A builder of gantry loaders and cutting tables needs a servo motor with a pinion to drive rack axes that index, make long strokes and reverse all day. Without its pinion, the same motor will drive ballscrews through a coupling, so the shaft end under the pinion must be a standard plain one, and the speed range is that of the screw axes. Fitters must be able to change a worn pinion at the machine with hand tools, without opening the motor. The axes are horizontal, so nothing has to hold them without power. The cabinet's drive must know the shaft's angle within one turn at switch-on, and must be warned when the winding gets too hot.

The maker is a mid-sized motor works with machining, sheet metal, moulding, winding and electronics, and with foundries, toolmakers, heat treaters and catalogue suppliers nearby.

| Item | Target or limit |
|---|---|
| Yearly volume | 3,000 |
| Torque | 6.6 N m lasting at standstill, 15 N m peak |
| Top speed | 6,000 rpm |
| Drive | 300 V bus; 25 A lasting, 55 A peak (rms) |
| Feedback lines | 8 V supply, sine and cosine pairs, serial data |
| Mounting | flange with pilot 95 j6, four M8 screws on a 130 mm circle, put in from the motor's side |
| Shaft end | 19 k6 × 40, no keyway |
| Rack | module 2.5, 20°, straight, 25 mm wide, centred 40 mm ahead of the mounting face; reference line 26.25 mm from the shaft axis; 22 teeth pass per turn |
| Room ahead of the face | 75 mm |
| Room behind it, plugs on | 350 mm long, 125 mm above the axis, 145 mm to one side, 65 mm elsewhere |
| Mass with pinion and plugs | 14 kg at most |
| Surroundings | up to 40 °C, coolant splash and dust, IP65 |

## Design

**What the rack asks**

Twenty-two teeth of module 2.5 give a pitch radius of 27.5 mm. Peak torque puts 15 / 0.0275 = 545 N along the rack and 15 / 0.02584 = 580 N on the shaft, 40 mm ahead of the flange. At 6.6 N m the shaft sees 255 N. The axis reverses, so the path from pinion to encoder may have no slack.

**Getting past four M8 screws**

The screws stand at 46 mm each way from the axis and go in from behind the flange. A square body 113 mm across would cover them. A round one of 113 mm clears them, but ends at a radius of 56.5 mm, and the screws that tie the end shields need to lie outside the stator, at 60.5 mm. So the section is a cross: 113 mm across, arms 73 mm wide, with 9 mm radii in the notches. A 13 mm screw head has about 3 mm round it. An extrusion gives this section along all 204 mm, and at 3,000 a year it pays for its die. The notch leaves room for a 102 mm stator.

**6.6 N m from less than 25 A**

I choose magnets on the rotor's surface and six poles. The bore is 62 mm and the stack 119 mm long. At a mean 0.58 T in the gap, a pole carries 0.58 × 32.5 × 119 mm² ≈ 2.25 mWb. Half of that through the 7 mm yoke is 1.35 T. Four poles would send half as much again through it, 2.0 T, and saturate it. Ten poles would raise the frequency at top speed from 300 to 500 Hz, and the iron loss with it.

Nine coils of seven turns, three to a phase, give 21 turns. Torque per ampere is 1.5 × 3 × 21 × 0.00225 × √2 = 0.30 N m, so I need 22 A lasting and 50 A at peak. The open-circuit line voltage at 6,000 rpm peaks at √3 × 1,885 × 21 × 0.00225 = 154 V, which leaves the 300 V bus room to push current. Seven 1.0 mm wires in hand carry 4 A/mm².

Nine coils of 135 g lose about 52 W when warm. The 3.0 kg of stator iron, at 29 W/kg, loses about 90 W at top speed. That figure needs 0.35 mm M270-35A sheet; 0.5 mm sheet would lose about twice as much. The sheets are stamped in a progressive die and welded in six grooves. PPSU liners, and cap wedges whose legs lap 4 mm inside them, insulate the slots.

The rotor core can be solid, since the flux under the magnets is steady. Four sintered rings, each turned on by a pole and 5°, spread the steps over one 20° slot pitch and cancel the cogging. Each takes six NdFeB magnets, glued and wrapped in 0.25 mm glass tape. The tape runs 0.5 mm clear of the teeth.

**A stator that stays tight when hot**

Aluminium grows away from steel. With the housing at 102 °C and the stack at 110 °C, the fit loses 0.086 mm. I therefore shrink the 102.1 mm stack into a seat bored 101.97 to 102.00 mm; in the widest, 0.014 mm of grip is left. That is about 0.9 MPa, and over the stack's surface it holds some 250 N m. The stack's own tolerance comes off that and has yet to be set. A 3 mm pin in a notch clocks the stack and would carry the peak alone, at 15 / 0.05 = 300 N. A second pin stops it moving forward.

**Bearings at both ends**

The front bearing, a 6205, is the fixed one, since it sits next to the pinion. The load acts 59.5 mm ahead of its middle and the bearings are 194.5 mm apart, so at peak it carries 580 × (1 + 59.5 / 194.5) = 757 N and the rear 6204 carries 177 N. With a rating of 14 kN and the 333 N of lasting torque, fatigue life is about 200,000 h at 6,000 rpm; the grease will end sooner, how soon is still to be worked out. The rear bearing slides against a 90 N wave spring, because housing and shaft can differ by 0.17 mm over 180 mm. An O-ring in its seat stops the outer ring creeping.

The C45 shaft is weakest in the 18.4 mm relief behind its end: 580 N × 40 mm gives 38 MPa in bending, or 114 MPa with a notch factor of 3, against a fatigue strength of some 250 MPa.

The front shield carries the flange. At 10 mm it is too thick for sound pressure casting, so it is A356 from a gravity die. The rear shield, encoder housing, connector housing and both lids are thinner and are die-cast in A380.

**A pinion on a plain shaft**

A key is ruled out by the shaft end, and glue by the fitters. A slit clamp is out of balance: 10 g at 20 mm makes 79 N of turning force at 6,000 rpm. I give the pinion a thin sleeve with a 1:10 cone outside, and a hub that four M6 screws draw up it. At 4 N m they pull with about 15 kN. With friction of 0.10 that is 15 / (0.05 + 0.10) = 100 kN of grip, or 95 N m on the 19 mm shaft. A 0.4 mm gap stays between hub and pinion, so that all the pull goes into the cone. Two threads in the pinion take screws that push the hub off again.

The rack's line at 26.25 mm sets a profile shift of −0.5 and a tip diameter of 57.5 mm. The price is a slight undercut at the tooth roots: without one, 22 teeth allow a shift of only −0.29. Pinion and hub are 42CrMo4; the teeth are hobbed and hardened.

**Angle, cables and sealing**

A bought optical encoder sits on a 12 mm stub of the shaft. A rigid mount would load its bearings with every run-out, so a slotted 0.5 mm spring plate holds it: soft along and across the axis, stiff round it. A board on its back makes 5 V from the drive's 8 V and drives the signal lines. Three 4 mm² leads rise through a grommet into the connector housing, whose power plug points sideways; the feedback plug's outlet points to the rear. Three thermistors, one a phase, run in series through the power plug. The earth contact makes first.

O-rings seal the spigots and the connector base, flat gaskets the sockets and the connector lid, and a fluoro-rubber lip the shaft, which rubs at 7.9 m/s.

**Order of building**

The wound stator goes into the hot housing, then the rear shield goes on. The rotor, with front shield and bearings on it, is guided in between centres, because the magnets pull sideways; brass rings at both ends keep the tape off the teeth. Encoder, board, covers and connectors follow, then the pinion, and last the two cable plugs. The encoder lid has two notches for a screwdriver.

**Check against the brief**

- Lasting and peak torque: 22 A and 50 A by calculation, inside the drive's 25 and 55 A; to be tested, since they rest on the gap flux and, held still, on the heat of one phase at 31 A.
- 6,000 rpm on 300 V: to be tested under load; open-circuit, the line voltage peaks at 154 V.
- Warning of a hot winding: met, by 150 °C thermistors in a 155 °C winding.
- Angle at switch-on and feedback lines: not shown yet. The encoder is absolute, but the board that feeds it and passes its data on still needs its circuit.
- Flange, shaft end and rack: sizes met (95, 130, 19 × 40, 26.25 mm), but the pilot's drawing needs its j6; the bare end takes a coupling; the 38 mm pinion passes the rack by 6.5 mm on each side.
- Room ahead: met, 65 of 75 mm to the screw heads.
- Room behind: met, 316 of 350 mm long, 110 of 125 mm up, 128 of 145 mm to the plug's side, 58 of 65 mm elsewhere.
- Mass: met, about 12 of 14 kg by estimate.
- Pinion change: hand tools do it, with hexagon keys, a screw in the shaft's M6 thread to draw the pinion on, and a plate on its two front threads to pull it off. But the clamp screws need 115 mm ahead of the face to come out, so the motor must be unbolted and drawn clear of it. Even with its plugs off it then reaches back 363 mm; the buyer has to say if that room is free.
- IP65 and 40 °C: to be tested.
- 3,000 a year: the tooling chosen suits it; machine hours and cost not worked out.

Weak spots:

- The lasting torque falls with speed, by a curve yet to be measured. Full current at full speed in a 40 °C room would bring the housing to about 100 °C and the air at the board to about 90 °C. The board's regulator would then be near 121 °C, against a limit of 125 °C: too close, so the board needs one that runs cooler.
- The tightest stator fit puts an estimated 166 MPa into the housing's notches, against a yield of 170 MPa. The housing needs a stronger alloy, such as 6082-T6.
- The pinion hub reaches an estimated 480 MPa beside its threads, of 650 MPa.
- The front bearing's 0.03 mm press fit is gone at about 80 °C. Shoulder and circlip still hold the ring along the axis, but it may creep round until its seat gets an O-ring like the rear one's.

design.py (build123d, millimetres) builds the pieces and their assembly, and ends with product, the parts list, where each made piece names the folder of its shop programs. Its other words: bodies: what moves as one, the first standing still; joins: how the copies of a body hold; joints: a tree, each at 0 in the pose drawn; cables: drawn only; order: each copy with the way it comes from, and how far; show: about six seconds of the product at work; stands: false if it is held, hung or bolted down; mounted: what a wall, door or bench holds; part_of: the larger machine; in_place: wound, tied or threaded where it sits; yearly: how many are made in a year; spec: the ratings, loads, sizes and flows of such a product; drives: what moves each axis; tolerances: datums, sizes and fits that matter, by piece. Part 1 of 3:

FILE: design.py
"""Brushless AC servo motor, frame 071, 6.6 N m at standstill, 6000 rpm at most, with a clamped spur pinion.

Round pieces are built about their own Z axis, which points from the pinion to the encoder.
Turned profiles are lists of (diameter, z); a third number rounds that corner.
"""
import functools
import math

from build123d import *


# ---- Shared sizes
STOCK = 0.5  # left on die castings where they are machined
DRAFT = 1.5
LEAD_IN = 0.5
SPIGOT_PLAY, COVER_PLAY = 0.04, 0.1  # the least play: the shields' spigots are fine-turned to H7/f6
CORD, CORD_GROOVE, CORD_DEPTH, CORD_LAND = 2, 2.7, 1.5, 1.2  # O-rings on the spigots
CORD_LEAD = (0.7, 1.2)  # depth and length of the chamfer that draws an O-ring into its bore
GASKET_T, GASKET_GAP = 1, 0.8  # flat seals on cast faces, free and tightened
PITCH = {2.5: 0.45, 3: 0.5, 4: 0.7, 5: 0.8, 6: 1}
CLEARANCE = {2.5: 2.9, 3: 3.4, 4: 4.5, 5: 5.5, 6: 6.4}
CAP_HEAD = {2.5: (4.5, 2), 3: (5.5, 2.5), 4: (7, 3), 5: (8.5, 4), 6: (10, 5)}  # ISO 4762: head, key

FLANGE, FLANGE_T, FLANGE_R = 115, 10, 12
AXIS_H = FLANGE / 2
PILOT, PILOT_H = 95, 3
MOUNT_CIRCLE, MOUNT_HOLE = 130, 9
RECESS, RECESS_FLOOR = 85, (7.5, 9.5)  # the floor's depth at the hub and at the rim
NOSE_D, NOSE_Z = 48, 2.5
FRONT_RIBS, RIB_W, FRONT_RIB_Z = 8, 2.6, 3
TIE = (51, 32.5)  # the four screws of each shield
TIE_SINK_D, TIE_SINK = 10, 5.5
SPIGOT, SPIGOT_L, SPIGOT_BORE = 103, 6.5, 95
WEB_T, FRONT_STOCK = 4.5, 1
SEAL_D, SEAL_OD, SEAL_W = 25, 40, 7
SEAL_STOP = 37
FRONT_BEARING, FRONT_BEARING_Z, FRONT_GRIP = (25, 52, 15), 12, 0.03  # 6205 with C3 play, tight in an N7 seat
FRONT_HUB_D, FRONT_HUB_END, BEARING_RELIEF = 60, 34, 46
BORE_CLIP_GROOVE, BORE_CLIP_SLOT, BORE_CLIP_T = 55, 2.15, 2  # DIN 472
SHAFT_CLIP_GROOVE, SHAFT_CLIP_SLOT, SHAFT_CLIP_T = 23.9, 1.3, 1.2  # DIN 471

# ---- Housing
BODY, ARM, NOTCH_R, EDGE_R, HOUSING_L = 113, 73, 9, 0.8, 204
GROOVES, GROOVE_DEPTH = ((25, 29), (31.5, 34.5)), 1.5
EXTRUDED_BORE, REGISTER_L = 100, 7
HOUSING_END = FLANGE_T + HOUSING_L
FRONT_THREAD, REAR_THREAD, BASE_THREAD = 15, 12, 6.6  # lengths of the threads in the tapped holes
SPRING_PIN_D, SPRING_PIN_L, SPRING_PIN_WALL, SPRING_PIN_CHAMFER, SPRING_PIN_SLOT = 3, 10, 0.6, 0.6, 0.36  # ISO 8752
DOWEL_IN, DOWEL_AT = 5, (32.5, -51)  # the spring pin clocks the rear shield, and with it the encoder
LEAD_HOLE, LEAD_HOLE_AT = 16, (2.5, 1)  # from the middle of the connector base
GROMMET_D, GROMMET_BORE, GROMMET_GROOVE, GROMMET_LIP = 19, 12, 7, 1.5
BOX_SEAT, BOX_SEAT_R, BOX_SEAT_DEPTH = (52, 57), 6, 0.3  # milled and kept bare of paint: it earths the lug and the connector housing
EARTH_AT = (-6.5, -12)
PLATE_L, PLATE_H, PLATE_T, PLATE_R, PLATE_X = 78, 40, 0.8, 1, 63
PIN_D, PIN_L, PIN_SPAN, PIN_CLEAR, PIN_HOLE = 1.6, 3, 72, 1.8, 3

# ---- Stator: 18 slots, 6 poles
STATOR_D, STATOR_BORE = 102, 62
SHRINK_FIT, SEAT_BAND = 0.1, 0.03  # the least grip, which the hot housing needs: its seat is bored up to SEAT_BAND under size, never over
SHEET, SHEETS, STACK_Z = 0.35, 340, 40  # stacked to height, a sheet more or less; at 300 Hz this sheet loses about 29 W/kg
STACK_L = round(SHEET * SHEETS)
STATOR_PIN_D, STATOR_PIN_L = 3, 8  # ISO 2338, under the rating plate: one keys the stack, one stops it toward the front
STATOR_PIN_HOLE = STATOR_PIN_D - 0.02  # reamed under size, so that the pins stay fast and tight in the hot wall
KEY_AT, KEY_PLAY, STOP_PLAY = (5, 9), 0.1, 0.3  # the key's place behind the stack's front face and above the axis
SLOTS, TOOTH_W, SLOT_MOUTH, SLOT_TOP, SLOT_FLOOR, SLOT_R = 18, 5.2, 2.5, 32, 44, 1.5
SEAMS, SEAM_R = 6, 1.2  # grooves for the stack's weld seams
LINER_T, LINER_OUT, LINER_PLAY, WEDGE_LEG, WEDGE_R = 0.5, 3, 0.08, 4, 0.8  # the wedge is a cap whose legs lap inside the liner's
COILS, COIL_SPAN, FIRST_COIL = 9, 60, 20
TURN_RISE, TURN_H, TURN_W, TURN_RADII = 4, 14, 5.3, (36, 40.5, 45)  # an end turn starts inside its neighbour's and ends outside the next one's
TURN_TOP = TURN_RISE + TURN_H
WINDING_END = STACK_Z + STACK_L + TURN_TOP
PAPER_T, PAPER_ARC, PAPER_LAP = 0.25, 36, 6  # between the end turns of two phases; the angles in degrees of the turn's arc
LACE_W, LACE_T, LACE_RADII = 3, 0.3, (34.3, 46.5)  # a loop of tape at each crossing of two end turns
SENSOR_D, SENSOR_L, SENSOR_PLAY = 3, 9, 0.1
PHASE_D, THIN_D = 3.6, 1.2  # over the insulation of the leads

# ---- Rotor
CORE_D, CORE_BORE, CORE_FIT = 54.6, 32, 0.05
POLES, MAGNET_ARC, MAGNET_T, MAGNET_L, MAGNET_ROWS = 6, 50, 2.95, 29, 4
ROW_L = STACK_L / MAGNET_ROWS  # one solid core ring a row: the flux under the magnets is steady
SKEW = 360 / SLOTS / MAGNET_ROWS  # each row is turned on by this, which cancels the cogging
CORE_TURN = 360 / POLES + SKEW  # from one core ring to the next, set by two spring pins
NIB_W, NIB_H, NIB_R, CORE_PIN_CIRCLE, CORE_LAND = 4.5, 1, 0.8, 43, 0.2
BANDAGE_T = 0.25
BALANCE_D, BALANCE_T, BALANCE_FIT = 61.4, 4, 0.07  # larger than the bandage, which it keeps off the teeth on the way in
SHAFT_END_D, SHAFT_END_L = 19, 40  # DIN 748 shaft end 19 k6 x 40, with a DIN 332 centre thread M6
BEARING_FIT, BALL_D, RACEWAY_DEPTH = 0.01, 7.9, 0.7
SHOULDER_D, COLLAR_D, COLLAR_L, TAIL_D = 31.5, 37, 6, 27
STUB_D, STUB_Z, STUB_END = 12, 223, 246
RELIEF_W, RELIEF_DEPTH = 2, 0.3
END_THREAD, STUB_THREAD, CENTRE_SINK = 16, 14, 1.5

# ---- Rear shield, measured from the housing's end
SHIELD_T, NECK_D, NECK_END = 6, 100, 25
REAR_BEARING, REAR_BEARING_Z, REAR_PLAY = (20, 47, 14), -7, 0.02  # 6204, free to slide as the shaft warms
REAR_LEAD = (1, 1.8)  # depth and length of the chamfer that finds the bearing
CREEP_CORD, CREEP_GROOVE = 1.5, (49.5, 1, 3)  # an O-ring in the seat keeps the outer ring from creeping and knocking
WAVE_OD, WAVE_ID, WAVE_T, WAVE_H = 46.6, 39.2, 0.6, 2.2  # fitted height; free it stands 3.9
REAR_HUB_D, REAR_HUB_Z, REAR_HUB_END, REAR_HOLE = 55, -9, 12.5, 26
REAR_RIBS, REAR_RIB_Z = 8, 11
POST_AT, POST_D, POST_Z = 35, 8, 18  # carry the torque plate
LUG_AT, LUG_R = (21, 47.5), 4  # take the screws of the encoder housing
M3_THREAD = 8

# ---- Encoder housing and its lid
CAN_X = HOUSING_END + NECK_END
CAN_D, CAN_L, CAN_FLANGE_T = 88, 53, 3
CAN_SPIGOT, CAN_SPIGOT_L, CAN_BORE = 90, 6, 82
CAN_RIB_CIRCLE, CAN_RIB_R, CAN_RIB_BLEND, CAN_DRAFT, CAP_EDGE_R = 93, 3.3, 2, 0.9, 0.8
PAD_ANGLE, PAD_H, PAD_W, PAD_L, PAD_Z, PAD_HOLE, PAD_THREAD = 67.5, 47, 33, 27, 19, 20, 4.3
CAP_T, CAP_WALL, CAP_BORE = 4, 3, 74
PRY_W, PRY_H, PRY_AT = 6, 1.5, 42  # two notches in the lid's joint face take a screwdriver

# ---- Encoder and its board
FLEX_T, FLEX_FRAME, FLEX_HOLE, FLEX_EAR, FLEX_SCREW = 0.5, (66, 44), 20, 4, 21.5
FLEX_STRUT, FLEX_END_SLOT, FLEX_SIDE_SLOT, FLEX_R = 1, (2.5, 36), (50, 4.5), 1
ENCODER_X = HOUSING_END + POST_Z + FLEX_T
ENCODER_D, ENCODER_L, ENCODER_FOOT, ENCODER_SHAFT_D, ENCODER_WEB = 58, 28.5, 1, 18, 8
STANDOFF_L, STANDOFF_STUD, STANDOFF_AF, STANDOFF_CIRCLE = 8, 6, 5.5, 49
STANDOFF_ANGLES = (45, 135, 225, 305)  # one is out of step, so that the board goes on one way only
BOARD_D, BOARD_T, BOARD_HOLE, BOARD_TURN = 60, 1.6, 3.2, PAD_ANGLE - 90
BOARD_X = ENCODER_X + ENCODER_L + STANDOFF_L
HEADER_PITCH, HEADER_ENDS, HEADER_W, HEADER_H, HEADER_WALL, HEADER_FLOOR, LEAD_PLUG_OUT = 2, 1.9, 4.5, 6, 0.5, 1.5, 2  # JST PH
HEADER_AT, ENCODER_WAYS, DRIVE_WAYS = 21, 8, 10  # the two plugs cannot be swapped

# ---- Feedback socket M23 x 1 and its angled plug, measured from the pad
SIGNAL_FLANGE, SIGNAL_FLANGE_T, SIGNAL_SCREW = 25, 2.5, 9.9
SIGNAL_D, SIGNAL_L, SIGNAL_BORE, SIGNAL_TAIL = 23, 19, 19, 5
SIGNAL_NUT_D, SIGNAL_NUT = 26, (8, 29)
SIGNAL_KEY = (2, 1)  # width and height of the rib that lets the plug in one way only
PAD_GASKET_T, PAD_GASKET_GAP = 0.5, 0.4  # free and tightened
ELBOW, ELBOW_Z, ELBOW_NECK, OUTLET_D, OUTLET_END = 23, 43, 28, 18, 44
ELBOW_SEAM, ELBOW_SEAM_AT, ELBOW_SCREW_D, ELBOW_SCREW_H, ELBOW_SCREW_AT = 0.4, 4, 4, 0.8, 4  # its cover
GLAND_AF, GLAND_L = 19, 14

# ---- Power connector housing, measured from the middle of its base
BOX_X = 185
BASE, BASE_T, BASE_R, PLINTH, PLINTH_H, PLINTH_SLOPE, BASE_SCREW, SCREW_ROOM = 50, 4.5, 4, 47, 6.5, 20, 21, 3.8
BOX_W, BOX_FRONT, BOX_BACK, BOX_CORNER, BOX_DRAFT = 40, 15, 21, 11, 1
SPLIT_Z, SPLIT_ANGLE, LID_FRONT = 32, 45, 14
SOCKET_Z, SOCKET_Y, THROAT_W, SOCKET_SCREW = 34.5, 31.5, 35, 15
ROOM, ROOM_R, ROOM_Y = (25, 28.4), 5.5, -3.4
INSERT_ROOM, INSERT_DEPTH, PASSAGE, PASSAGE_DROP = 28.5, 13.5, (23, 20.5), 2.5
BASE_RING, BASE_CORD, BASE_GROOVE_W, BASE_GROOVE_DEPTH = 35, 1.5, 2, 1.15
LID_W, DOME_W, WING_T, LID_TOP, LID_CHAMFER, LID_WALL = 39.2, 27, 8, 54, (12, 10), 2.7
LID_SCREW = (16.6, 1.3)
LID_WASHER_D, LID_WASHER_BORE, LID_WASHER_T = 5.5, 3.2, 0.45  # their teeth cut the paint and earth the lid
EYE_D, EYE_T, EYE_BARREL, EYE_REACH, EYE_H = 9, 1, 5.2, 7.8, 10  # the earth lead's terminal
SPRING_WASHER_OD, SPRING_WASHER_S, SPRING_WASHER_B = 7.6, 0.9, 1.5  # DIN 127 B, M4

# ---- Power socket M36 x 1.5 and its plug, measured from the socket's seat
POWER_FLANGE, POWER_FLANGE_T, POWER_D, POWER_L, POWER_BORE, POWER_TAIL, POWER_TAIL_D = 38, 8.5, 36, 30, 31, 10, 26
CONTACT_AT, CONTACT_D, CONTACT_CRIMP_D, CONTACT_TIP, EARTH_TIP = 4.4, 3.6, 4.6, 24, 26.5  # earth makes first and breaks last
THIN_CONTACT_AT, THIN_CONTACT_D, THIN_CRIMP_D = 1.8, 1.6, 2.2
CRIMP_Z, ISLAND = (-5, 5), (7, 3.4, 4)  # barrels sunk in the insert and an island round the sensor pins give 6.5 of creepage
INSERT_D, SHELL_FLOOR, INSERT_FACE, PLUG_INSERT_D, EARTH_BRIDGE = 22, 10, 12, 26, (3, 4)
POWER_KEY, KEYWAY_PLAY = (3, 1.2), 0.2  # width and height of the rib that lets the plug in one way only
NUT_D, NUT_Z, GRIP_D, GRIP_Z = 39, (14, 28), 37, (35, 48)
BARREL_D, BARREL_END, CLAMP_AF, CLAMP_END, POWER_GLAND_AF, PLUG_END = 33, 73, 28, 82, 26, 96

# ---- Pinion and its clamp
MODULE, TEETH, SHIFT, PRESSURE_ANGLE, BACKLASH = 2.5, 22, -0.5, 20, 0.1
PINION_X, PINION_W, TIP_CHAMFER = -59, 38, 0.8
TIP_D, PITCH_RADIUS = MODULE * (TEETH + 2 + 2 * SHIFT), MODULE * TEETH / 2
BASE_RADIUS = PITCH_RADIUS * math.cos(math.radians(PRESSURE_ANGLE))
ROOT_D, ROOT_LAND = TIP_D - 4.5 * MODULE, 1.4  # the land in degrees, to each side of a gap's middle
CLAMP_CIRCLE, CLAMP_ANGLE, PULLER_THREAD = 32, 70, 10
PINION_TURN = 4
SLEEVE_D, SLEEVE_L, SLEEVE_TAPER, SLEEVE_EDGE = 22.2, 14, 1 / 10, 0.3  # the pinion's thin nose, which the hub shrinks onto the shaft
HUB_D, HUB_T = 50, 15
HUB_GRIP, HUB_GAP = 0.03, 0.4  # with the screws tight: the grip of its cone on the sleeve, and the travel left to the pinion

UP = (Align.CENTER, Align.CENTER, Align.MIN)
DOWN = (Align.CENTER, Align.CENTER, Align.MAX)


def polar(radius, angle):
    return radius * math.cos(math.radians(angle)), radius * math.sin(math.radians(angle))


def lean(depth, angle=DRAFT):
    return depth * math.tan(math.radians(angle))


def corners(x, y):
    return [(x, y), (-x, y), (-x, -y), (x, -y)]


def circle_of(diameter, count, start=0):
    return [polar(diameter / 2, start + 360 * i / count) for i in range(count)]


TIES = corners(*TIE)
LUGS = [place for side in (1, -1) for place in ((-LUG_AT[0], side * LUG_AT[1]), (LUG_AT[1], side * LUG_AT[0]))]
MOUNTS = circle_of(MOUNT_CIRCLE, 4, 45)
POSTS = circle_of(2 * POST_AT, 2)
CAN_RIBS = circle_of(CAN_RIB_CIRCLE, 4, 45)
CLAMP_HOLES = circle_of(CLAMP_CIRCLE, 4, CLAMP_ANGLE)
PULLER_HOLES = circle_of(CLAMP_CIRCLE, 2, CLAMP_ANGLE - 45)
FLEX_SCREWS = circle_of(2 * FLEX_SCREW, 2, 90)
STANDOFFS = [polar(STANDOFF_CIRCLE / 2, angle) for angle in STANDOFF_ANGLES]
LID_SCREWS = [(side * LID_SCREW[0], LID_SCREW[1]) for side in (1, -1)]
PAD = Plane(origin=(*polar(PAD_H, PAD_ANGLE), PAD_Z), x_dir=(0, 0, 1), z_dir=(*polar(1, PAD_ANGLE), 0))
SLOPE = Plane(origin=(0, 0, SPLIT_Z), x_dir=(1, 0, 0), z_dir=(0, *polar(1, 90 + SPLIT_ANGLE)))
SOCKET_SEAT = Plane(origin=(0, SOCKET_Y, SOCKET_Z), x_dir=(-1, 0, 0), z_dir=(0, 1, 0))


def corner_arc(before, point, after):
    """Start, middle and end of the arc that rounds a corner; a sharp corner gives its point."""
    here = Vector(point[:2])
    if len(point) < 3:
        return [here]
    a, b = (Vector(before[:2]) - here).normalized(), (Vector(after[:2]) - here).normalized()
    half, radius = math.acos(a.dot(b)) / 2, point[2]
    return [here + a * radius / math.tan(half), here + (a + b).normalized() * radius * (1 / math.sin(half) - 1), here + b * radius / math.tan(half)]


def outline(points, plane=Plane.XY):
    """A face through the points; a third number rounds that corner."""
    if sum(a[0] * b[1] - a[1] * b[0] for a, b in zip(points, [*points[1:], points[0]])) < 0:
        points = points[::-1]
    arcs = [corner_arc(points[i - 1], p, points[(i + 1) % len(points)]) for i, p in enumerate(points)]
    with BuildSketch(plane) as sketch:
        with BuildLine():
            for last, arc in zip(arcs[-1:] + arcs, arcs):
                Line(last[-1], arc[0])
                if len(arc) > 1:
                    ThreePointArc(*arc)
        make_face()
    return sketch.sketch


def section(profile):
    return outline([(d / 2, *rest) for d, *rest in profile], Plane.XZ)


def ring(outer, inner, z0, z1):
    return section([(inner, z0), (outer, z0), (outer, z1), (inner, z1)])


def drill_depth(size, thread):
    """Depth of the tap drill's full diameter under a thread of that length."""
    return thread + 2 * PITCH[size]


def blind_hole(diameter, depth):
    """A drilled hole below z = 0, with its point."""
    with BuildPart() as hole:
        revolve(section([(0, 0), (diameter, 0), (diameter, -depth), (0, -depth - lean(diameter / 2, 20))]), Axis.Z)
    return hole.part


@functools.cache
def tapped_hole(size, thread):
    """A blind thread below z = 0, at its major diameter, and the tap drill's hole beyond it."""
    with BuildPart() as hole:
        Cylinder(size / 2, thread, align=DOWN)
        add(blind_hole(size - PITCH[size], drill_depth(size, thread)))
    return hole.part


def spigot_profile(diameter, root, way, length, play=SPIGOT_PLAY):
    """From the tip of a spigot to its root, without the O-ring's groove."""
    d, tip = diameter - play, root + way * length
    return [(d - 2 * LEAD_IN, tip), (d, tip - way * LEAD_IN), (d, root)]


def cord_groove(diameter, root, way):
    """Floor diameter and both walls of the O-ring's groove on a spigot."""
    return diameter - 2 * CORD_DEPTH, *sorted(root + way * z for z in (CORD_LAND, CORD_LAND + CORD_GROOVE))


def register_profile(diameter, mouth, way, depth, lead=(LEAD_IN, LEAD_IN)):
    """From the mouth of a bore to its floor."""
    return [(diameter + 2 * lead[0], mouth), (diameter, mouth + way * lead[1]), (diameter, mouth + way * depth)]


def cross_outline(grooved):
    """The housing's section: four arms with rounded notches between them."""
    half, arm = BODY / 2, ARM / 2
    flank = [p for a, b in GROOVES for p in ((half, a, EDGE_R), (half - GROOVE_DEPTH, a, EDGE_R), (half - GROOVE_DEPTH, b, EDGE_R), (half, b, EDGE_R))] if grooved else []
    eighth = [*flank, (half, arm, EDGE_R)]
    quarter = [*eighth, (arm, arm, NOTCH_R), *[(y, x, r) for x, y, r in reversed(eighth)]]
    return [(c * x - s * y, s * x + c * y, r) for c, s in ((1, 0), (0, 1), (-1, 0), (0, -1)) for x, y, r in quarter]


def rib(start, end, top, floor):
    """A radial rib along X with drafted flanks and a rounded crest."""
    foot = RIB_W / 2 + lean(abs(floor - top), 3)
    with BuildPart() as blade:
        extrude(outline([(-foot, floor), (foot, floor), (RIB_W / 2, top, 0.8), (-RIB_W / 2, top, 0.8)], Plane.YZ.offset(start)), end - start, dir=(1, 0, 0))
    return blade.part


def drafted(diameter, z0, z1, angle=DRAFT):
    """A cone that has the diameter at z1 and widens toward z0."""
    with BuildPart() as cone:
        revolve(section([(0, z0), (diameter + 2 * lean(abs(z1 - z0), angle), z0), (diameter, z1), (0, z1)]), Axis.Z)
    return cone.part


def lug(distance, radius, z0, z1, angle):
    """A round-nosed lug along X that narrows from z0 to its radius at z1."""
    with BuildPart() as ear:
        for z, r in ((z0, radius + lean(z1 - z0, angle)), (z1, radius)):
            with BuildSketch(Plane.XY.offset(z)):
                SlotCenterPoint((distance - 4, 0), (distance, 0), 2 * r)
        loft(ruled=True)
    return ear.part


# ---------------------------------------------------------------- Front shield
FRONT_PARTING = FLANGE_T + FRONT_STOCK
FRONT_BEARING_END = FRONT_BEARING_Z + FRONT_BEARING[2]
PILOT_PROFILE = [(PILOT - 2 * LEAD_IN, -PILOT_H), (PILOT, LEAD_IN - PILOT_H), (PILOT, 0)]
SEAL_SEAT = [*register_profile(SEAL_OD, NOSE_Z, 1, SEAL_W), (SEAL_STOP, NOSE_Z + SEAL_W)]
FRONT_SEAT = [*register_profile(FRONT_BEARING[1] - FRONT_GRIP, FRONT_HUB_END, -1, FRONT_HUB_END - FRONT_BEARING_Z), (BEARING_RELIEF, FRONT_BEARING_Z),
              (BEARING_RELIEF, FRONT_BEARING_Z - 1), (SEAL_STOP, FRONT_BEARING_Z - 1), (SEAL_STOP, NOSE_Z + SEAL_W - 1)]
FRONT_SPIGOT = spigot_profile(SPIGOT, FLANGE_T, 1, SPIGOT_L)
FRONT_GROOVE = cord_groove(SPIGOT, FLANGE_T, 1)
SWING = FLANGE * 1.4  # clears the corners of the square pieces
HOUSING_SWING = math.ceil(math.hypot(BODY, ARM)) + 2


@functools.cache
def front_shield_casting():
    stock, more = FRONT_STOCK, 2 * FRONT_STOCK
    face, rim, hub = -PILOT_H - stock, FLANGE_T + SPIGOT_L + stock, FRONT_HUB_END + stock
    stop, seat = NOSE_Z + SEAL_W - stock, FRONT_BEARING_Z + stock
    with BuildPart() as casting:
        with BuildSketch(Plane.XY.offset(FRONT_PARTING)):
            RectangleRounded(FLANGE, FLANGE, FLANGE_R)
        extrude(amount=-FLANGE_T - more, taper=DRAFT)
        Cylinder(PILOT / 2, 4 * FLANGE_T, mode=Mode.SUBTRACT)
        revolve(section([
            (SEAL_STOP - more, seat), (SEAL_STOP - more - 0.4, stop), (SEAL_OD - more - 0.6, stop), (SEAL_OD - more, NOSE_Z), (NOSE_D, NOSE_Z, 0.8),
            (NOSE_D + 0.6, RECESS_FLOOR[0], 1.5), (RECESS - 1.4, RECESS_FLOOR[1], 2), (RECESS, face), (PILOT + more, face), (PILOT + more + 0.3, -stock),
            (SPIGOT + more + 0.5, -stock), (SPIGOT + more + 0.5, FRONT_PARTING), (SPIGOT + more, rim), (SPIGOT_BORE, rim), (SPIGOT_BORE - 0.4, RECESS_FLOOR[1] + WEB_T, 1.5),
            (FRONT_HUB_D + 1.6, RECESS_FLOOR[0] + WEB_T, 2), (FRONT_HUB_D, hub), (FRONT_BEARING[1] - more, hub), (FRONT_BEARING[1] - more - 1.4, seat)]), Axis.Z)
        with PolarLocations(0, FRONT_RIBS):
            add(rib(NOSE_D / 2 - 1, RECESS / 2 + 1, FRONT_RIB_Z, FLANGE_T + 0.5))
        with Locations(*MOUNTS):  # cored, and drilled to size later
            add(drafted(MOUNT_HOLE - more - 1.2, -stock, FRONT_PARTING, 3), mode=Mode.SUBTRACT)
        with Locations(*TIES):
            add(drafted(TIE_SINK_D - more - 0.6, -stock, TIE_SINK - stock, 3), mode=Mode.SUBTRACT)
    return casting.part


def make_front_shield():
    far = FRONT_HUB_END + 2
    with BuildPart() as shield:
        add(front_shield_casting())
        revolve(section([(RECESS - 2, -PILOT_H), *PILOT_PROFILE, (SWING, 0), (SWING, -PILOT_H - 2), (RECESS - 2, -PILOT_H - 2)]), Axis.Z, mode=Mode.SUBTRACT)
        revolve(section([(SPIGOT_BORE - 2, FLANGE_T + SPIGOT_L), *FRONT_SPIGOT, (SWING, FLANGE_T), (SWING, far), (SPIGOT_BORE - 2, far)]), Axis.Z, mode=Mode.SUBTRACT)
        revolve(ring(SWING, *FRONT_GROOVE), Axis.Z, mode=Mode.SUBTRACT)
        revolve(section([(0, NOSE_Z), *SEAL_SEAT, (0, NOSE_Z + SEAL_W)]), Axis.Z, mode=Mode.SUBTRACT)
        revolve(section([(0, far), (FRONT_HUB_D + 2, far), (FRONT_HUB_D + 2, FRONT_HUB_END), *FRONT_SEAT, (0, FRONT_SEAT[-1][1])]), Axis.Z, mode=Mode.SUBTRACT)
        revolve(ring(BORE_CLIP_GROOVE, 0, FRONT_BEARING_END, FRONT_BEARING_END + BORE_CLIP_SLOT), Axis.Z, mode=Mode.SUBTRACT)
        with Locations(*MOUNTS):
            Cylinder(MOUNT_HOLE / 2, FLANGE_T, align=UP, mode=Mode.SUBTRACT)
        with Locations(*TIES):
            Cylinder(CLEARANCE[5] / 2, FLANGE_T, align=UP, mode=Mode.SUBTRACT)
            Cylinder(TIE_SINK_D / 2, TIE_SINK, align=UP, mode=Mode.SUBTRACT)
    return shield.part


# ---------------------------------------------------------------- Housing
STATOR_SEAT = (STACK_Z - FLANGE_T, STACK_Z - FLANGE_T + STACK_L)
HOUSING_FRONT_BORE = [*register_profile(SPIGOT, 0, 1, STATOR_SEAT[0] - 2, CORD_LEAD), (STATOR_D, STATOR_SEAT[0]), (STATOR_D, STATOR_SEAT[1])]
HOUSING_REAR_BORE = register_profile(SPIGOT, HOUSING_L, -1, REGISTER_L, CORD_LEAD)
HOUSING_TOP = Plane(origin=(0, BODY / 2 - BOX_SEAT_DEPTH, BOX_X - FLANGE_T), x_dir=(0, 0, 1), z_dir=(0, 1, 0))
HOUSING_SIDE = Plane(origin=(-BODY / 2, 0, PLATE_X - FLANGE_T), x_dir=(0, 0, 1), z_dir=(-1, 0, 0))
BASE_SCREWS = corners(BASE_SCREW, BASE_SCREW)
PLATE_PINS = circle_of(PIN_SPAN, 2)
STATOR_PINS = [(STACK_Z + KEY_AT[0] - PLATE_X, KEY_AT[1]), (STACK_Z - STOP_PLAY - STATOR_PIN_D / 2 - PLATE_X, 0)]
TOP_WALL = 10  # a through hole's depth under the connector base


def make_housing():
    with BuildPart() as housing:
        extrude(outline(cross_outline(True)), HOUSING_L, dir=(0, 0, 1))
        Cylinder(EXTRUDED_BORE / 2, HOUSING_L, align=UP, mode=Mode.SUBTRACT)
        revolve(section([(0, 0), *HOUSING_FRONT_BORE, (0, STATOR_SEAT[1])]), Axis.Z, mode=Mode.SUBTRACT)
        revolve(section([(0, HOUSING_L), *HOUSING_REAR_BORE, (0, HOUSING_L - REGISTER_L)]), Axis.Z, mode=Mode.SUBTRACT)
        with Locations(Rot(180, 0, 0)), Locations(*TIES):
            add(tapped_hole(5, FRONT_THREAD), mode=Mode.SUBTRACT)
        with Locations((0, 0, HOUSING_L)):
            with Locations(*TIES):
                add(tapped_hole(5, REAR_THREAD), mode=Mode.SUBTRACT)
            with Locations(DOWEL_AT):
                add(blind_hole(SPRING_PIN_D, DOWEL_IN + 0.5), mode=Mode.SUBTRACT)
        with BuildSketch(HOUSING_TOP):
            RectangleRounded(*BOX_SEAT, BOX_SEAT_R)
        extrude(amount=BOX_SEAT_DEPTH, mode=Mode.SUBTRACT)
        with Locations(HOUSING_TOP):
            with Locations(*BASE_SCREWS):
                add(tapped_hole(4, BASE_THREAD), mode=Mode.SUBTRACT)
            with Locations(LEAD_HOLE_AT):
                Cylinder(LEAD_HOLE / 2, TOP_WALL, align=DOWN, mode=Mode.SUBTRACT)
            with Locations(EARTH_AT):
                Cylinder(4 / 2, TOP_WALL, align=DOWN, mode=Mode.SUBTRACT)
        with Locations(HOUSING_SIDE):
            with Locations(*PLATE_PINS):
                add(blind_hole(PIN_D, PIN_HOLE), mode=Mode.SUBTRACT)
            with Locations(*STATOR_PINS):
                Cylinder(STATOR_PIN_HOLE / 2, STATOR_PIN_L, align=DOWN, mode=Mode.SUBTRACT)
    return housing.part


def make_rating_plate():
    with BuildPart() as plate:
        with BuildSketch():
            RectangleRounded(PLATE_L, PLATE_H, PLATE_R)
            with Locations(*PLATE_PINS):
                Circle(PIN_CLEAR / 2, mode=Mode.SUBTRACT)
        extrude(amount=PLATE_T)
    return plate.part


# ---------------------------------------------------------------- Rear shield
WAVE_SEAT = REAR_BEARING_Z + REAR_BEARING[2] + WAVE_H
REAR_SPIGOT = spigot_profile(SPIGOT, 0, -1, SPIGOT_L)
REAR_GROOVE = cord_groove(SPIGOT, 0, -1)
REAR_SEAT = register_profile(REAR_BEARING[1] + REAR_PLAY, REAR_HUB_Z, 1, WAVE_SEAT - REAR_HUB_Z, REAR_LEAD)
NECK_REGISTER = register_profile(CAN_SPIGOT, NECK_END, -1, CAN_SPIGOT_L + 0.5, CORD_LEAD)
LUG_DISTANCE = math.hypot(*LUG_AT)
LUG_PLACES = [Rot(0, 0, math.degrees(math.atan2(y, x))) for x, y in LUGS]


@functools.cache
def rear_shield_casting():
    rim, hub, end, web, floor = -SPIGOT_L - STOCK, REAR_HUB_Z - STOCK, NECK_END + STOCK, SHIELD_T - WEB_T, WAVE_SEAT - STOCK
    with BuildPart() as casting:
        with BuildSketch(Plane.XY.offset(-STOCK)):
            add(outline(cross_outline(False)))
        extrude(amount=SHIELD_T + STOCK, taper=DRAFT)
        revolve(section([(0, -STOCK), (SPIGOT + 1.4, -STOCK), (SPIGOT + 1, rim), (0, rim)]), Axis.Z)
        add(drafted(NECK_D, SHIELD_T, end))
        with Locations(*LUG_PLACES):
            add(lug(LUG_DISTANCE, LUG_R, SHIELD_T - 1, end, DRAFT))
        revolve(section([(0, rim), (SPIGOT_BORE, rim), (SPIGOT_BORE - 0.8, web, 1.5), (0, web)]), Axis.Z, mode=Mode.SUBTRACT)
        revolve(section([(0, SHIELD_T), (CAN_SPIGOT - 2.2, SHIELD_T, 2), (CAN_SPIGOT - 0.8, end), (0, end)]), Axis.Z, mode=Mode.SUBTRACT)
        revolve(section([(0, hub), (REAR_HUB_D, hub), (REAR_HUB_D + 1, web - 1.5), (REAR_HUB_D + 4, web), (REAR_HUB_D + 4, SHIELD_T),
                         (REAR_HUB_D + 0.7, SHIELD_T + 1.5), (REAR_HUB_D, REAR_HUB_END, 2), (0, REAR_HUB_END)]), Axis.Z)
        with PolarLocations(0, REAR_RIBS):
            add(rib(REAR_HUB_D / 2 - 2, CAN_SPIGOT / 2 + 1, REAR_RIB_Z, SHIELD_T - 1))
        with Locations(*POSTS):
            add(drafted(POST_D, SHIELD_T - 1, POST_Z, 2))
        revolve(section([(0, hub), (REAR_BEARING[1] - 0.6, hub), (REAR_BEARING[1] - 1.8, floor), (REAR_HOLE, floor),
                         (REAR_HOLE + 0.4, REAR_HUB_END), (0, REAR_HUB_END)]), Axis.Z, mode=Mode.SUBTRACT)
    return casting.part


def make_rear_shield():
    near = REAR_HUB_Z - 2
    with BuildPart() as shield:
        add(rear_shield_casting())
        revolve(section([(SPIGOT_BORE - 2, -SPIGOT_L), *REAR_SPIGOT, (SWING, 0), (SWING, near), (SPIGOT_BORE - 2, near)]), Axis.Z, mode=Mode.SUBTRACT)
        revolve(ring(SWING, *REAR_GROOVE), Axis.Z, mode=Mode.SUBTRACT)
        revolve(section([(0, near), (REAR_HUB_D + 2, near), (REAR_HUB_D + 2, REAR_HUB_Z), *REAR_SEAT, (0, WAVE_SEAT)]), Axis.Z, mode=Mode.SUBTRACT)
        revolve(ring(CREEP_GROOVE[0], 0, *CREEP_GROOVE[1:]), Axis.Z, mode=Mode.SUBTRACT)
        revolve(section([(0, NECK_END + 2), (SWING, NECK_END + 2), (SWING, NECK_END), *NECK_REGISTER, (0, NECK_REGISTER[-1][1])]), Axis.Z, mode=Mode.SUBTRACT)
        with Locations(*TIES):
            Cylinder(CLEARANCE[5] / 2, SHIELD_T, align=UP, mode=Mode.SUBTRACT)
        with Locations(DOWEL_AT):
            Cylinder(SPRING_PIN_D / 2, SHIELD_T, align=UP, mode=Mode.SUBTRACT)
        with Locations(*[(x, y, NECK_END) for x, y in LUGS], *[(x, y, POST_Z) for x, y in POSTS]):
            add(tapped_hole(3, M3_THREAD), mode=Mode.SUBTRACT)
    return shield.part


# ---------------------------------------------------------------- Encoder housing and lid
CAN_SPIGOT_PROFILE = spigot_profile(CAN_SPIGOT, 0, -1, CAN_SPIGOT_L, COVER_PLAY)
CAN_GROOVE = cord_groove(CAN_SPIGOT, 0, -1)
CAN_REGISTER = register_profile(CAN_BORE, CAN_L, -1, CAN_SPIGOT_L + 1, CORD_LEAD)
CAP_SPIGOT = spigot_profile(CAN_BORE, 0, -1, CAN_SPIGOT_L, COVER_PLAY)
CAP_GROOVE = cord_groove(CAN_BORE, 0, -1)
PAD_SCREWS = corners(SIGNAL_SCREW, SIGNAL_SCREW)
PAD_FLAT = PAD_Z - CAN_FLANGE_T - 2  # from the socket's middle to the front end of the milled flat


def ribbed_outline():
    """The encoder housing's section: a circle with four ribs, blended in at their roots."""
    with BuildSketch() as plan:
        Circle(CAN_D / 2)
        with PolarLocations(CAN_RIB_CIRCLE / 2, len(CAN_RIBS), 45):
            SlotCenterPoint((-CAN_RIB_R, 0), (0, 0), 2 * CAN_RIB_R)
        fillet(plan.vertices().filter_by(lambda v: v.X * v.Y and math.hypot(v.X, v.Y) < CAN_D / 2 + 0.1), CAN_RIB_BLEND)
    return plan.sketch


@functools.cache
def encoder_housing_casting():
    rim, end, pad_end = -CAN_SPIGOT_L - STOCK, CAN_L + STOCK, PAD_Z + PAD_L / 2
    root = CAN_D + 2 * lean(CAN_L - CAN_FLANGE_T, CAN_DRAFT)
    with BuildPart() as casting:
        revolve(section([(0, rim), (CAN_SPIGOT + 0.8, rim), (CAN_SPIGOT + 1.2, -STOCK), (NECK_D + 0.2, -STOCK), (NECK_D, CAN_FLANGE_T, 0.5),
                         (root, CAN_FLANGE_T, 1), (root - 1, 2 * CAN_FLANGE_T), (0, 2 * CAN_FLANGE_T)]), Axis.Z)
        with Locations(*LUG_PLACES):
            add(lug(LUG_DISTANCE, LUG_R, -STOCK, CAN_FLANGE_T, DRAFT))
        with BuildSketch(Plane.XY.offset(end)):
            add(ribbed_outline())
        extrude(amount=-end - STOCK, taper=-CAN_DRAFT)
        for z in (0, pad_end):  # the pad for the feedback socket
            grow = lean(pad_end - z, CAN_DRAFT)
            with BuildSketch(Plane.XY.offset(z)):
                with Locations(Rot(0, 0, PAD_ANGLE)):
                    Rectangle(PAD_H + 0.3 + grow, PAD_W + 2 * grow, align=(Align.MIN, Align.CENTER))
        loft(ruled=True)
        add(drafted(CAN_BORE - 1.2, rim, end, CAN_DRAFT), mode=Mode.SUBTRACT)
    return casting.part


def make_encoder_housing():
    near = -CAN_SPIGOT_L - 2
    with BuildPart() as can:
        add(encoder_housing_casting())
        revolve(section([(0, -CAN_SPIGOT_L), *CAN_SPIGOT_PROFILE, (SWING, 0), (SWING, near), (0, near)]), Axis.Z, mode=Mode.SUBTRACT)
        revolve(ring(SWING, *CAN_GROOVE), Axis.Z, mode=Mode.SUBTRACT)
        revolve(section([(0, CAN_L + 2), (SWING, CAN_L + 2), (SWING, CAN_L), *CAN_REGISTER, (0, CAN_REGISTER[-1][1])]), Axis.Z, mode=Mode.SUBTRACT)
        with Locations(*LUGS):
            Cylinder(CLEARANCE[3] / 2, CAN_FLANGE_T, align=UP, mode=Mode.SUBTRACT)
        with Locations(*[(x, y, CAN_L) for x, y in CAN_RIBS]):
            add(tapped_hole(3, M3_THREAD), mode=Mode.SUBTRACT)
        with Locations(PAD):
            Box(2 * PAD_FLAT, PAD_W + 12, 2, align=UP, mode=Mode.SUBTRACT)
            Cylinder(PAD_HOLE / 2, 12, align=DOWN, mode=Mode.SUBTRACT)
            with Locations(*PAD_SCREWS):
                add(tapped_hole(2.5, PAD_THREAD), mode=Mode.SUBTRACT)
    return can.part


def pry_notches():
    with BuildPart() as notches:
        with BuildSketch(Plane.XY.offset(-STOCK)):
            with PolarLocations(PRY_AT, 2, 90):
                Rectangle(PRY_W, PRY_W, align=(Align.MIN, Align.CENTER))
        extrude(amount=STOCK + PRY_H, taper=2 * DRAFT)
    return notches.part


@functools.cache
def encoder_lid_casting():
    rim = -CAN_SPIGOT_L - STOCK
    with BuildPart() as casting:
        with BuildSketch(Plane.XY.offset(CAP_T)):
            add(ribbed_outline())
        extrude(amount=-CAP_T - STOCK, taper=-DRAFT)
        fillet(casting.edges().group_by(Axis.Z)[-1], CAP_EDGE_R)
        revolve(section([(0, rim), (CAN_BORE + 0.8, rim), (CAN_BORE + 1.2, -STOCK), (0, -STOCK)]), Axis.Z)
        add(pry_notches(), mode=Mode.SUBTRACT)
        revolve(section([(0, rim), (CAP_BORE, rim), (CAP_BORE - 1, CAP_T - CAP_WALL, 1.5), (0, CAP_T - CAP_WALL)]), Axis.Z, mode=Mode.SUBTRACT)
    return casting.part


def make_encoder_lid():
    near = -CAN_SPIGOT_L - 2
    with BuildPart() as lid:
        add(encoder_lid_casting())
        revolve(section([(0, -CAN_SPIGOT_L), *CAP_SPIGOT, (SWING, 0), (SWING, near), (0, near)]), Axis.Z, mode=Mode.SUBTRACT)
        revolve(ring(SWING, *CAP_GROOVE), Axis.Z, mode=Mode.SUBTRACT)
        with Locations(*CAN_RIBS):
            Cylinder(CLEARANCE[3] / 2, CAP_T, align=UP, mode=Mode.SUBTRACT)
    return lid.part


# ---------------------------------------------------------------- Power connector housing and lid
THROAT_LOW = SOCKET_Z - POWER_FLANGE / 2
SOCKET_SCREWS = corners(SOCKET_SCREW, SOCKET_SCREW)
SOCKET_THREAD, LID_THREAD = 6, 7


def box_plan(width, front, back, corner, radius):
    right = [(width / 2, front, radius), (width / 2, -corner, radius), (DOME_W / 2, -back, radius)]
    return right + [(-x, y, r) for x, y, r in reversed(right)]


def lead_room():
    with BuildPart() as room:
        for z in (-STOCK, SPLIT_Z + LID_FRONT):
            grow = lean(z, DRAFT)
            with BuildSketch(Plane.XY.offset(z)):
                with Locations((0, ROOM_Y)):
                    RectangleRounded(ROOM[0] + 2 * grow, ROOM[1] + 2 * grow, ROOM_R + grow)
        loft(ruled=True)
    return room.part


def socket_room():
    """For the socket's tail, and on to the room for the leads."""
    with BuildPart() as room:
        with BuildSketch(SOCKET_SEAT):
            RectangleRounded(INSERT_ROOM, INSERT_ROOM, 5)
        extrude(amount=-INSERT_DEPTH, taper=2)
        with BuildSketch(SOCKET_SEAT.offset(-INSERT_DEPTH)):
            with Locations((0, -PASSAGE_DROP)):
                RectangleRounded(*PASSAGE, 3)
        extrude(amount=INSERT_DEPTH - SOCKET_Y + 5, taper=2)
    return room.part


@functools.cache
def connector_housing_casting():
    top, far = SOCKET_Z + POWER_FLANGE / 2, SOCKET_Y + 5
    with BuildPart() as casting:
        with BuildSketch(Plane.XY.offset(BASE_T)):
            add(outline(box_plan(BOX_W, BOX_FRONT, BOX_BACK, BOX_CORNER, 1.5)))
        extrude(amount=SPLIT_Z + BOX_FRONT, taper=BOX_DRAFT)
        with BuildSketch(Plane.XY.offset(THROAT_LOW - 1)):  # the throat
            with Locations((0, BOX_FRONT - 5)):
                Rectangle(THROAT_W, SOCKET_Y - BOX_FRONT, align=(Align.CENTER, Align.MIN))
        extrude(amount=POWER_FLANGE - 1, taper=BOX_DRAFT)
        with BuildSketch(Plane.XY.offset(THROAT_LOW - 1)):  # the socket's flange
            with Locations((0, BASE / 2)):
                Rectangle(POWER_FLANGE, far - BASE / 2, align=(Align.CENTER, Align.MIN))
        extrude(amount=POWER_FLANGE + 0.5, taper=BOX_DRAFT)
        fillet(casting.edges().filter_by(Axis.Y).group_by(Axis.Z)[-1], 3)
        split(bisect_by=SOCKET_SEAT, keep=Keep.BOTTOM)
        extrude(outline([(-BASE, SPLIT_Z - BASE), (LID_FRONT + 0.3, SPLIT_Z + LID_FRONT + 0.3), (LID_FRONT + 0.7, top + 5), (-BASE, top + 5)], Plane.YZ),
                BASE, both=True, mode=Mode.SUBTRACT)
        extrude(outline([(BOX_FRONT - lean(PLINTH_H - BASE_T, BOX_DRAFT), PLINTH_H), (BOX_FRONT - lean(THROAT_LOW - 0.4 - BASE_T, BOX_DRAFT), THROAT_LOW - 0.4),
                         (far, THROAT_LOW + 0.1), (far, PLINTH_H)], Plane.YZ), BASE, both=True, mode=Mode.SUBTRACT)
        with BuildSketch(Plane.XY.offset(-STOCK)):
            RectangleRounded(BASE, BASE, BASE_R)
        extrude(amount=BASE_T + STOCK, taper=DRAFT)
        with BuildSketch(Plane.XY.offset(BASE_T)):
            Rectangle(PLINTH, PLINTH)
            with Locations(*corners(BASE_SCREW + SCREW_ROOM, BASE_SCREW + SCREW_ROOM)):
                RectangleRounded(4 * SCREW_ROOM, 4 * SCREW_ROOM, SCREW_ROOM, mode=Mode.SUBTRACT)
        extrude(amount=PLINTH_H - BASE_T, taper=PLINTH_SLOPE)
        extrude(outline([(BOX_FRONT, PLINTH_H), (BASE / 2, PLINTH_H - 0.3), (BASE / 2, PLINTH_H)], Plane.YZ), BASE, both=True, mode=Mode.SUBTRACT)
        add(lead_room(), mode=Mode.SUBTRACT)
        add(socket_room(), mode=Mode.SUBTRACT)
    return casting.part


def make_connector_housing():
    with BuildPart() as box:
        add(connector_housing_casting())
        split(bisect_by=Plane.XY)
        with BuildSketch():
            with Locations((0, ROOM_Y)):
                Circle(BASE_RING / 2 + BASE_GROOVE_W)
                Circle(BASE_RING / 2, mode=Mode.SUBTRACT)
        extrude(amount=BASE_GROOVE_DEPTH, mode=Mode.SUBTRACT)
        with Locations(*BASE_SCREWS):
            Cylinder(CLEARANCE[4] / 2, BASE_T, align=UP, mode=Mode.SUBTRACT)
        with Locations(SOCKET_SEAT), Locations(*SOCKET_SCREWS):
            add(tapped_hole(3, SOCKET_THREAD), mode=Mode.SUBTRACT)
        with Locations(SLOPE), Locations(*LID_SCREWS):
            add(tapped_hole(3, LID_THREAD), mode=Mode.SUBTRACT)
    return box.part


def on_lid(x, y, z):
    """A point of the connector housing, in the coordinates of its lid."""
    return SLOPE.offset(GASKET_GAP).to_local_coords(Vector(x, y, z))


def lid_plane(point, normal):
    return Plane(origin=on_lid(*point), z_dir=on_lid(*normal) - on_lid(0, 0, 0))


def lid_side(points):
    return outline([(on_lid(0, y, z).Y, on_lid(0, y, z).Z, *r) for y, z, *r in points], Plane.YZ)


LID_BACK = BOX_BACK - 0.1
LID_LOW, LID_KNEE, LID_BROW = SPLIT_Z - LID_BACK - 5, LID_TOP - LID_CHAMFER[1], LID_CHAMFER[0] - LID_BACK


def lid_hollow():
    roof, back = LID_TOP - LID_WALL, LID_WALL - LID_BACK
    with BuildPart() as hollow:
        with BuildSketch():
            with Locations((0, on_lid(0, LID_FRONT - LID_WALL, SPLIT_Z + LID_FRONT - LID_WALL).Y)):
                RectangleRounded(DOME_W - 2 * LID_WALL + 0.8, 2 * BASE, 3, align=(Align.CENTER, Align.MAX))
        extrude(amount=BASE / 2, taper=2)
        extrude(lid_side([(BASE, LID_LOW), (BASE, roof), (LID_BROW + 1, roof, 2), (back, LID_KNEE - 1.3, 2), (back, LID_LOW)]), BASE, both=True, mode=Mode.INTERSECT)
    return hollow.part


@functools.cache
def connector_lid_casting():
    flank = (LID_W - DOME_W) / 2
    with BuildPart() as lid:
        with BuildSketch():
            Rectangle(LID_W, 3 * BASE)
        extrude(amount=WING_T, taper=DRAFT)
        with BuildSketch(Plane.XY.offset(WING_T)):
            Rectangle(DOME_W, 3 * BASE)
        extrude(amount=BASE / 2, taper=BOX_DRAFT)
        extrude(lid_side([(LID_FRONT, LID_LOW), (LID_FRONT, LID_TOP, 0.8), (LID_BROW, LID_TOP, 2), (-LID_BACK, LID_KNEE, 2), (-LID_BACK, LID_LOW)]),
                BASE, both=True, mode=Mode.INTERSECT)
        for side in (1, -1):
            split(bisect_by=lid_plane((side * LID_W / 2, -BOX_CORNER, 0), (side * (LID_BACK - BOX_CORNER), -flank + 0.3, 0)), keep=Keep.BOTTOM)
            split(bisect_by=lid_plane((side * (DOME_W / 2 + 0.3), 0, LID_TOP), (side, 0, 1)), keep=Keep.BOTTOM)
        fillet(lid.faces().filter_by(lambda f: abs(f.normal_at().X) > 0.99 and f.center().Z > WING_T).edges().filter_by(lambda e: e.center().Z > WING_T + 0.1), 1)
        add(lid_hollow(), mode=Mode.SUBTRACT)
    return lid.part


def make_connector_lid():
    with BuildPart() as lid:
        add(connector_lid_casting())
        with Locations(*LID_SCREWS):
            Cylinder(CLEARANCE[3] / 2, WING_T, align=UP, mode=Mode.SUBTRACT)
    return lid.part


STRETCH = 1 / math.cos(math.radians(SPLIT_ANGLE))
GASKET_OUTLINE = box_plan(LID_W - 0.6, (LID_FRONT - 0.2) * STRETCH, (LID_BACK - 0.2) * STRETCH, BOX_CORNER * STRETCH, 1)
GASKET_WINDOW = [(x, y + ROOM_Y * STRETCH, ROOM_R) for x, y in corners(ROOM[0] / 2, ROOM[1] / 2 * STRETCH)]


def make_lid_gasket():
    with BuildPart() as gasket:
        with BuildSketch():
            add(outline(GASKET_OUTLINE))
            add(outline(GASKET_WINDOW), mode=Mode.SUBTRACT)
            with Locations(*LID_SCREWS):
                Circle(CLEARANCE[3] / 2, mode=Mode.SUBTRACT)
        extrude(amount=GASKET_T)
    return gasket.part


# ---------------------------------------------------------------- Stator
SLOT_LEAN = 180 / SLOTS


def slot_half(radius, inset=0.0):
    """Half the width of a slot between its parallel-sided teeth."""
    return lean(radius, SLOT_LEAN) - (TOOTH_W / 2 + inset) / math.cos(math.radians(SLOT_LEAN))


def mirrored(points):
    return points + [(x, -y, *r) for x, y, *r in reversed(points)]


PUNCH_TOP, PUNCH_FLOOR = SLOT_TOP - LINER_PLAY, SLOT_FLOOR + LINER_PLAY

SLOT_OUTLINE = mirrored([(STATOR_BORE / 2 - 1, SLOT_MOUTH / 2), (PUNCH_TOP, SLOT_MOUTH / 2), (PUNCH_TOP, slot_half(PUNCH_TOP, -LINER_PLAY)),
                         (PUNCH_FLOOR, slot_half(PUNCH_FLOOR, -LINER_PLAY), SLOT_R)])
KEY_NOTCH = [(x - BODY / 2, y + KEY_AT[1]) for x, y in corners(STATOR_PIN_L + LEAD_IN, (STATOR_PIN_D + KEY_PLAY) / 2)]
LINER_L, WEDGE_INSET = STACK_L + 2 * LINER_OUT, 2 * LINER_T + LINER_PLAY  # the wedge slides in the liner
TURN_ARC = Edge.make_three_point_arc(*[polar(radius, COIL_SPAN * i / 2) for i, radius in enumerate(TURN_RADII)])
PAPER_R, PAPER_H = TURN_ARC.radius + TURN_W / 2, TURN_TOP - LINER_OUT


def make_stator_lamination():
    with BuildPart() as sheet:
        with BuildSketch():
            Circle((STATOR_D + SHRINK_FIT) / 2)
            Circle(STATOR_BORE / 2, mode=Mode.SUBTRACT)
            with PolarLocations(0, SLOTS):
                add(outline(SLOT_OUTLINE), mode=Mode.SUBTRACT)
            with PolarLocations(STATOR_D / 2, SEAMS, SLOT_LEAN):
                Circle(SEAM_R, mode=Mode.SUBTRACT)
            add(outline(KEY_NOTCH), mode=Mode.SUBTRACT)
        extrude(amount=SHEET)
    return sheet.part


def make_slot_liner():
    """Its origin is the middle of the slot's floor."""
    across = polar(LINER_T, SLOT_LEAN - 90)
    top = (SLOT_TOP - SLOT_FLOOR, slot_half(SLOT_TOP))
    outer = mirrored([top, (0, slot_half(SLOT_FLOOR), SLOT_R)])
    inner = mirrored([(top[0] + across[0], top[1] + across[1]), (-LINER_T, slot_half(SLOT_FLOOR - LINER_T, LINER_T), SLOT_R - LINER_T)])
    with BuildPart() as liner:
        extrude(outline(outer + inner[::-1]), LINER_L, dir=(0, 0, 1))
    return liner.part


def make_slot_wedge():
    """Its origin is the middle of its back."""
    leg = SLOT_TOP + WEDGE_LEG
    outer = mirrored([(WEDGE_LEG, slot_half(leg, WEDGE_INSET - LINER_T)), (0, slot_half(SLOT_TOP, WEDGE_INSET - LINER_T), WEDGE_R)])
    inner = mirrored([(WEDGE_LEG, slot_half(leg, WEDGE_INSET)), (LINER_T, slot_half(SLOT_TOP + LINER_T, WEDGE_INSET), WEDGE_R - LINER_T)])
    with BuildPart() as wedge:
        extrude(outline(outer + inner[::-1]), LINER_L, dir=(0, 0, 1))
    return wedge.part


def make_coil():
    top, leg, floor = SLOT_TOP + LINER_T, SLOT_TOP + WEDGE_LEG, SLOT_FLOOR - LINER_T
    side = outline(mirrored([(top, slot_half(top, WEDGE_INSET), WEDGE_R - LINER_T), (leg, slot_half(leg, WEDGE_INSET)), (leg, slot_half(leg, LINER_T)),
                             (floor, slot_half(floor, LINER_T), SLOT_R - LINER_T)]))
    with BuildSketch() as sides:
        with Locations(Rot(0, 0, 0), Rot(0, 0, COIL_SPAN)):
            add(side)
    with BuildSketch() as turn:
        SlotArc(TURN_ARC, TURN_W)
    with BuildPart() as coil:
        with BuildSketch(Plane.XY.offset(STACK_L / 2 + TURN_RISE)):
            add(turn.sketch)
        extrude(amount=TURN_H, dir=(0, 0, 1))
        fillet(coil.edges().group_by(Axis.Z)[-1], 2)
        with BuildSketch(Plane.XY.offset(LINER_L / 2)):  # the wires gather under their own end turn, clear of the other phase's
            add(sides.sketch)
            add(turn.sketch, mode=Mode.INTERSECT)
        extrude(amount=TURN_RISE - LINER_OUT, dir=(0, 0, 1))
        mirror(about=Plane.XY)
        extrude(sides.sketch, LINER_L / 2, both=True)
        with Locations((*polar(TURN_RADII[1], COIL_SPAN / 2), STACK_L / 2 + TURN_TOP)):  # here the wires part for a thermistor
            Cylinder((SENSOR_D + SENSOR_PLAY) / 2, SENSOR_L, align=DOWN, mode=Mode.SUBTRACT)
    return coil.part


def make_phase_paper():
    with BuildPart() as paper:
        revolve(ring(2 * (PAPER_R + PAPER_T), 2 * PAPER_R, -PAPER_H / 2, PAPER_H / 2), Axis.Z, PAPER_ARC)
    return paper.part


def lacing(*crown):
    """A loop of tape from under the phase paper over the points of its crown, as (radius, height over the stack)."""
    inner, outer = LACE_RADII
    window = outline([(*point, TURN_RISE - LINER_OUT) for point in ((inner, TURN_TOP), (inner, LINER_OUT), (outer, LINER_OUT), *crown)])
    with BuildPart() as loop:
        with BuildSketch(Plane.XZ):
            add(window)
            offset(amount=LACE_T)
            add(window, mode=Mode.SUBTRACT)
        extrude(amount=LACE_W / 2, both=True)
    return loop.part


def make_front_lacing():
    return lacing((LACE_RADII[1], TURN_TOP))


def make_rear_lacing():
    """It also ties down the links and the star point."""
    return lacing(*[(radius, TURN_TOP + PHASE_D) for radius in (LACE_RADII[1], TURN_RADII[1] - PHASE_D / 4)])


def make_thermistor():
    with BuildPart() as bead:
        Cylinder(SENSOR_D / 2, SENSOR_L)
        fillet(bead.edges().filter_by(GeomType.CIRCLE), 0.6)
    return bead.part


# ---------------------------------------------------------------- Rotor
CORE_SEAT_D = CORE_BORE + CORE_FIT
BALANCE_BORE = CORE_SEAT_D - BALANCE_FIT
COLLAR_Z = STACK_Z + STACK_L + BALANCE_T
REAR_SHOULDER = HOUSING_END + REAR_BEARING_Z
END_JOURNAL, FRONT_JOURNAL, REAR_JOURNAL = [d + BEARING_FIT for d in (SHAFT_END_D, FRONT_BEARING[0], REAR_BEARING[0])]
STUB_FIT_D = STUB_D - 0.02
SHAFT_RELIEFS = [(SHAFT_END_D, -RELIEF_W), (FRONT_BEARING[0], FRONT_BEARING_END - RELIEF_W), (REAR_BEARING[0], REAR_SHOULDER), (STUB_D, STUB_Z)]
ROTOR_D = CORE_D + 2 * MAGNET_T
CORE_PINS = circle_of(CORE_PIN_CIRCLE, 2)
CORE_HOLES = CORE_PINS + circle_of(CORE_PIN_CIRCLE, 2, -CORE_TURN)  # toward the ring behind, and toward the one in front


def step_up(diameter, z, way, size=LEAD_IN):
    return [(diameter - 2 * size, z), (diameter, z + way * size)]


def shaft_front(stock=0.0):
    """From the pinion's end to the collar, with that much on the diameters that are ground."""
    end, journal, lead = END_JOURNAL + stock, FRONT_JOURNAL + stock, STACK_Z - BALANCE_T - 1
    return [*step_up(end, -SHAFT_END_L, 1, 1 + stock / 2), (end, 0), (FRONT_JOURNAL - 2.5, 0), (journal, 2.7 + stock), (journal, FRONT_BEARING_END), *step_up(SHOULDER_D, FRONT_BEARING_END, 1),
            (SHOULDER_D, lead - 2), (CORE_SEAT_D, lead), (CORE_SEAT_D, COLLAR_Z), *step_up(COLLAR_D, COLLAR_Z, 1), (COLLAR_D, COLLAR_Z + COLLAR_L)]


def shaft_rear(stock=0.0):
    """From the encoder's end to the collar."""
    stub, journal = STUB_FIT_D + stock, REAR_JOURNAL + stock
    return [*step_up(stub, STUB_END, -1, LEAD_IN + stock / 2), (stub, STUB_Z), *step_up(journal, STUB_Z, -1, 1 + stock / 2), (journal, REAR_SHOULDER), *step_up(TAIL_D, REAR_SHOULDER, -1),
            (TAIL_D, COLLAR_Z + COLLAR_L + 4.5), (COLLAR_D, COLLAR_Z + COLLAR_L)]


def make_shaft():
    with BuildPart() as shaft:
        revolve(section([(0, -SHAFT_END_L), *shaft_front(), *shaft_rear()[-2::-1], (0, STUB_END)]), Axis.Z)
        for diameter, z in SHAFT_RELIEFS:
            revolve(ring(diameter + 1, diameter - 2 * RELIEF_DEPTH, z, z + RELIEF_W), Axis.Z, mode=Mode.SUBTRACT)
        revolve(ring(SHOULDER_D, SHAFT_CLIP_GROOVE, FRONT_BEARING_Z - SHAFT_CLIP_SLOT, FRONT_BEARING_Z), Axis.Z, mode=Mode.SUBTRACT)
        for end, size, thread in ((Location((0, 0, -SHAFT_END_L), (180, 0, 0)), 6, END_THREAD), (Pos(0, 0, STUB_END), 5, STUB_THREAD)):
            with Locations(end):
                add(tapped_hole(size, thread), mode=Mode.SUBTRACT)
                Cone(0, (size + CENTRE_SINK) / 2, lean((size + CENTRE_SINK) / 2, 60), align=DOWN, mode=Mode.SUBTRACT)
    return shaft.part


def core_outline():
    with BuildSketch() as plan:
        Circle(CORE_D / 2)
        with PolarLocations(CORE_D / 2, POLES, 180 / POLES):  # nibs that space the magnets
            RectangleRounded(2 * NIB_H, NIB_W, NIB_R)
    return plan.sketch


def make_core_ring():
    land = CORE_BORE + 2 * CORE_LAND
    mouth = [(0, 0), (land + 2 * LEAD_IN, 0), (land, LEAD_IN), (CORE_BORE, LEAD_IN)]
    with BuildPart() as core:
        extrude(core_outline(), ROW_L)
        revolve(section(mouth + [(d, ROW_L - z) for d, z in reversed(mouth)]), Axis.Z, mode=Mode.SUBTRACT)
        with Locations(*CORE_HOLES):
            Cylinder(SPRING_PIN_D / 2, ROW_L, align=UP, mode=Mode.SUBTRACT)
    return core.part
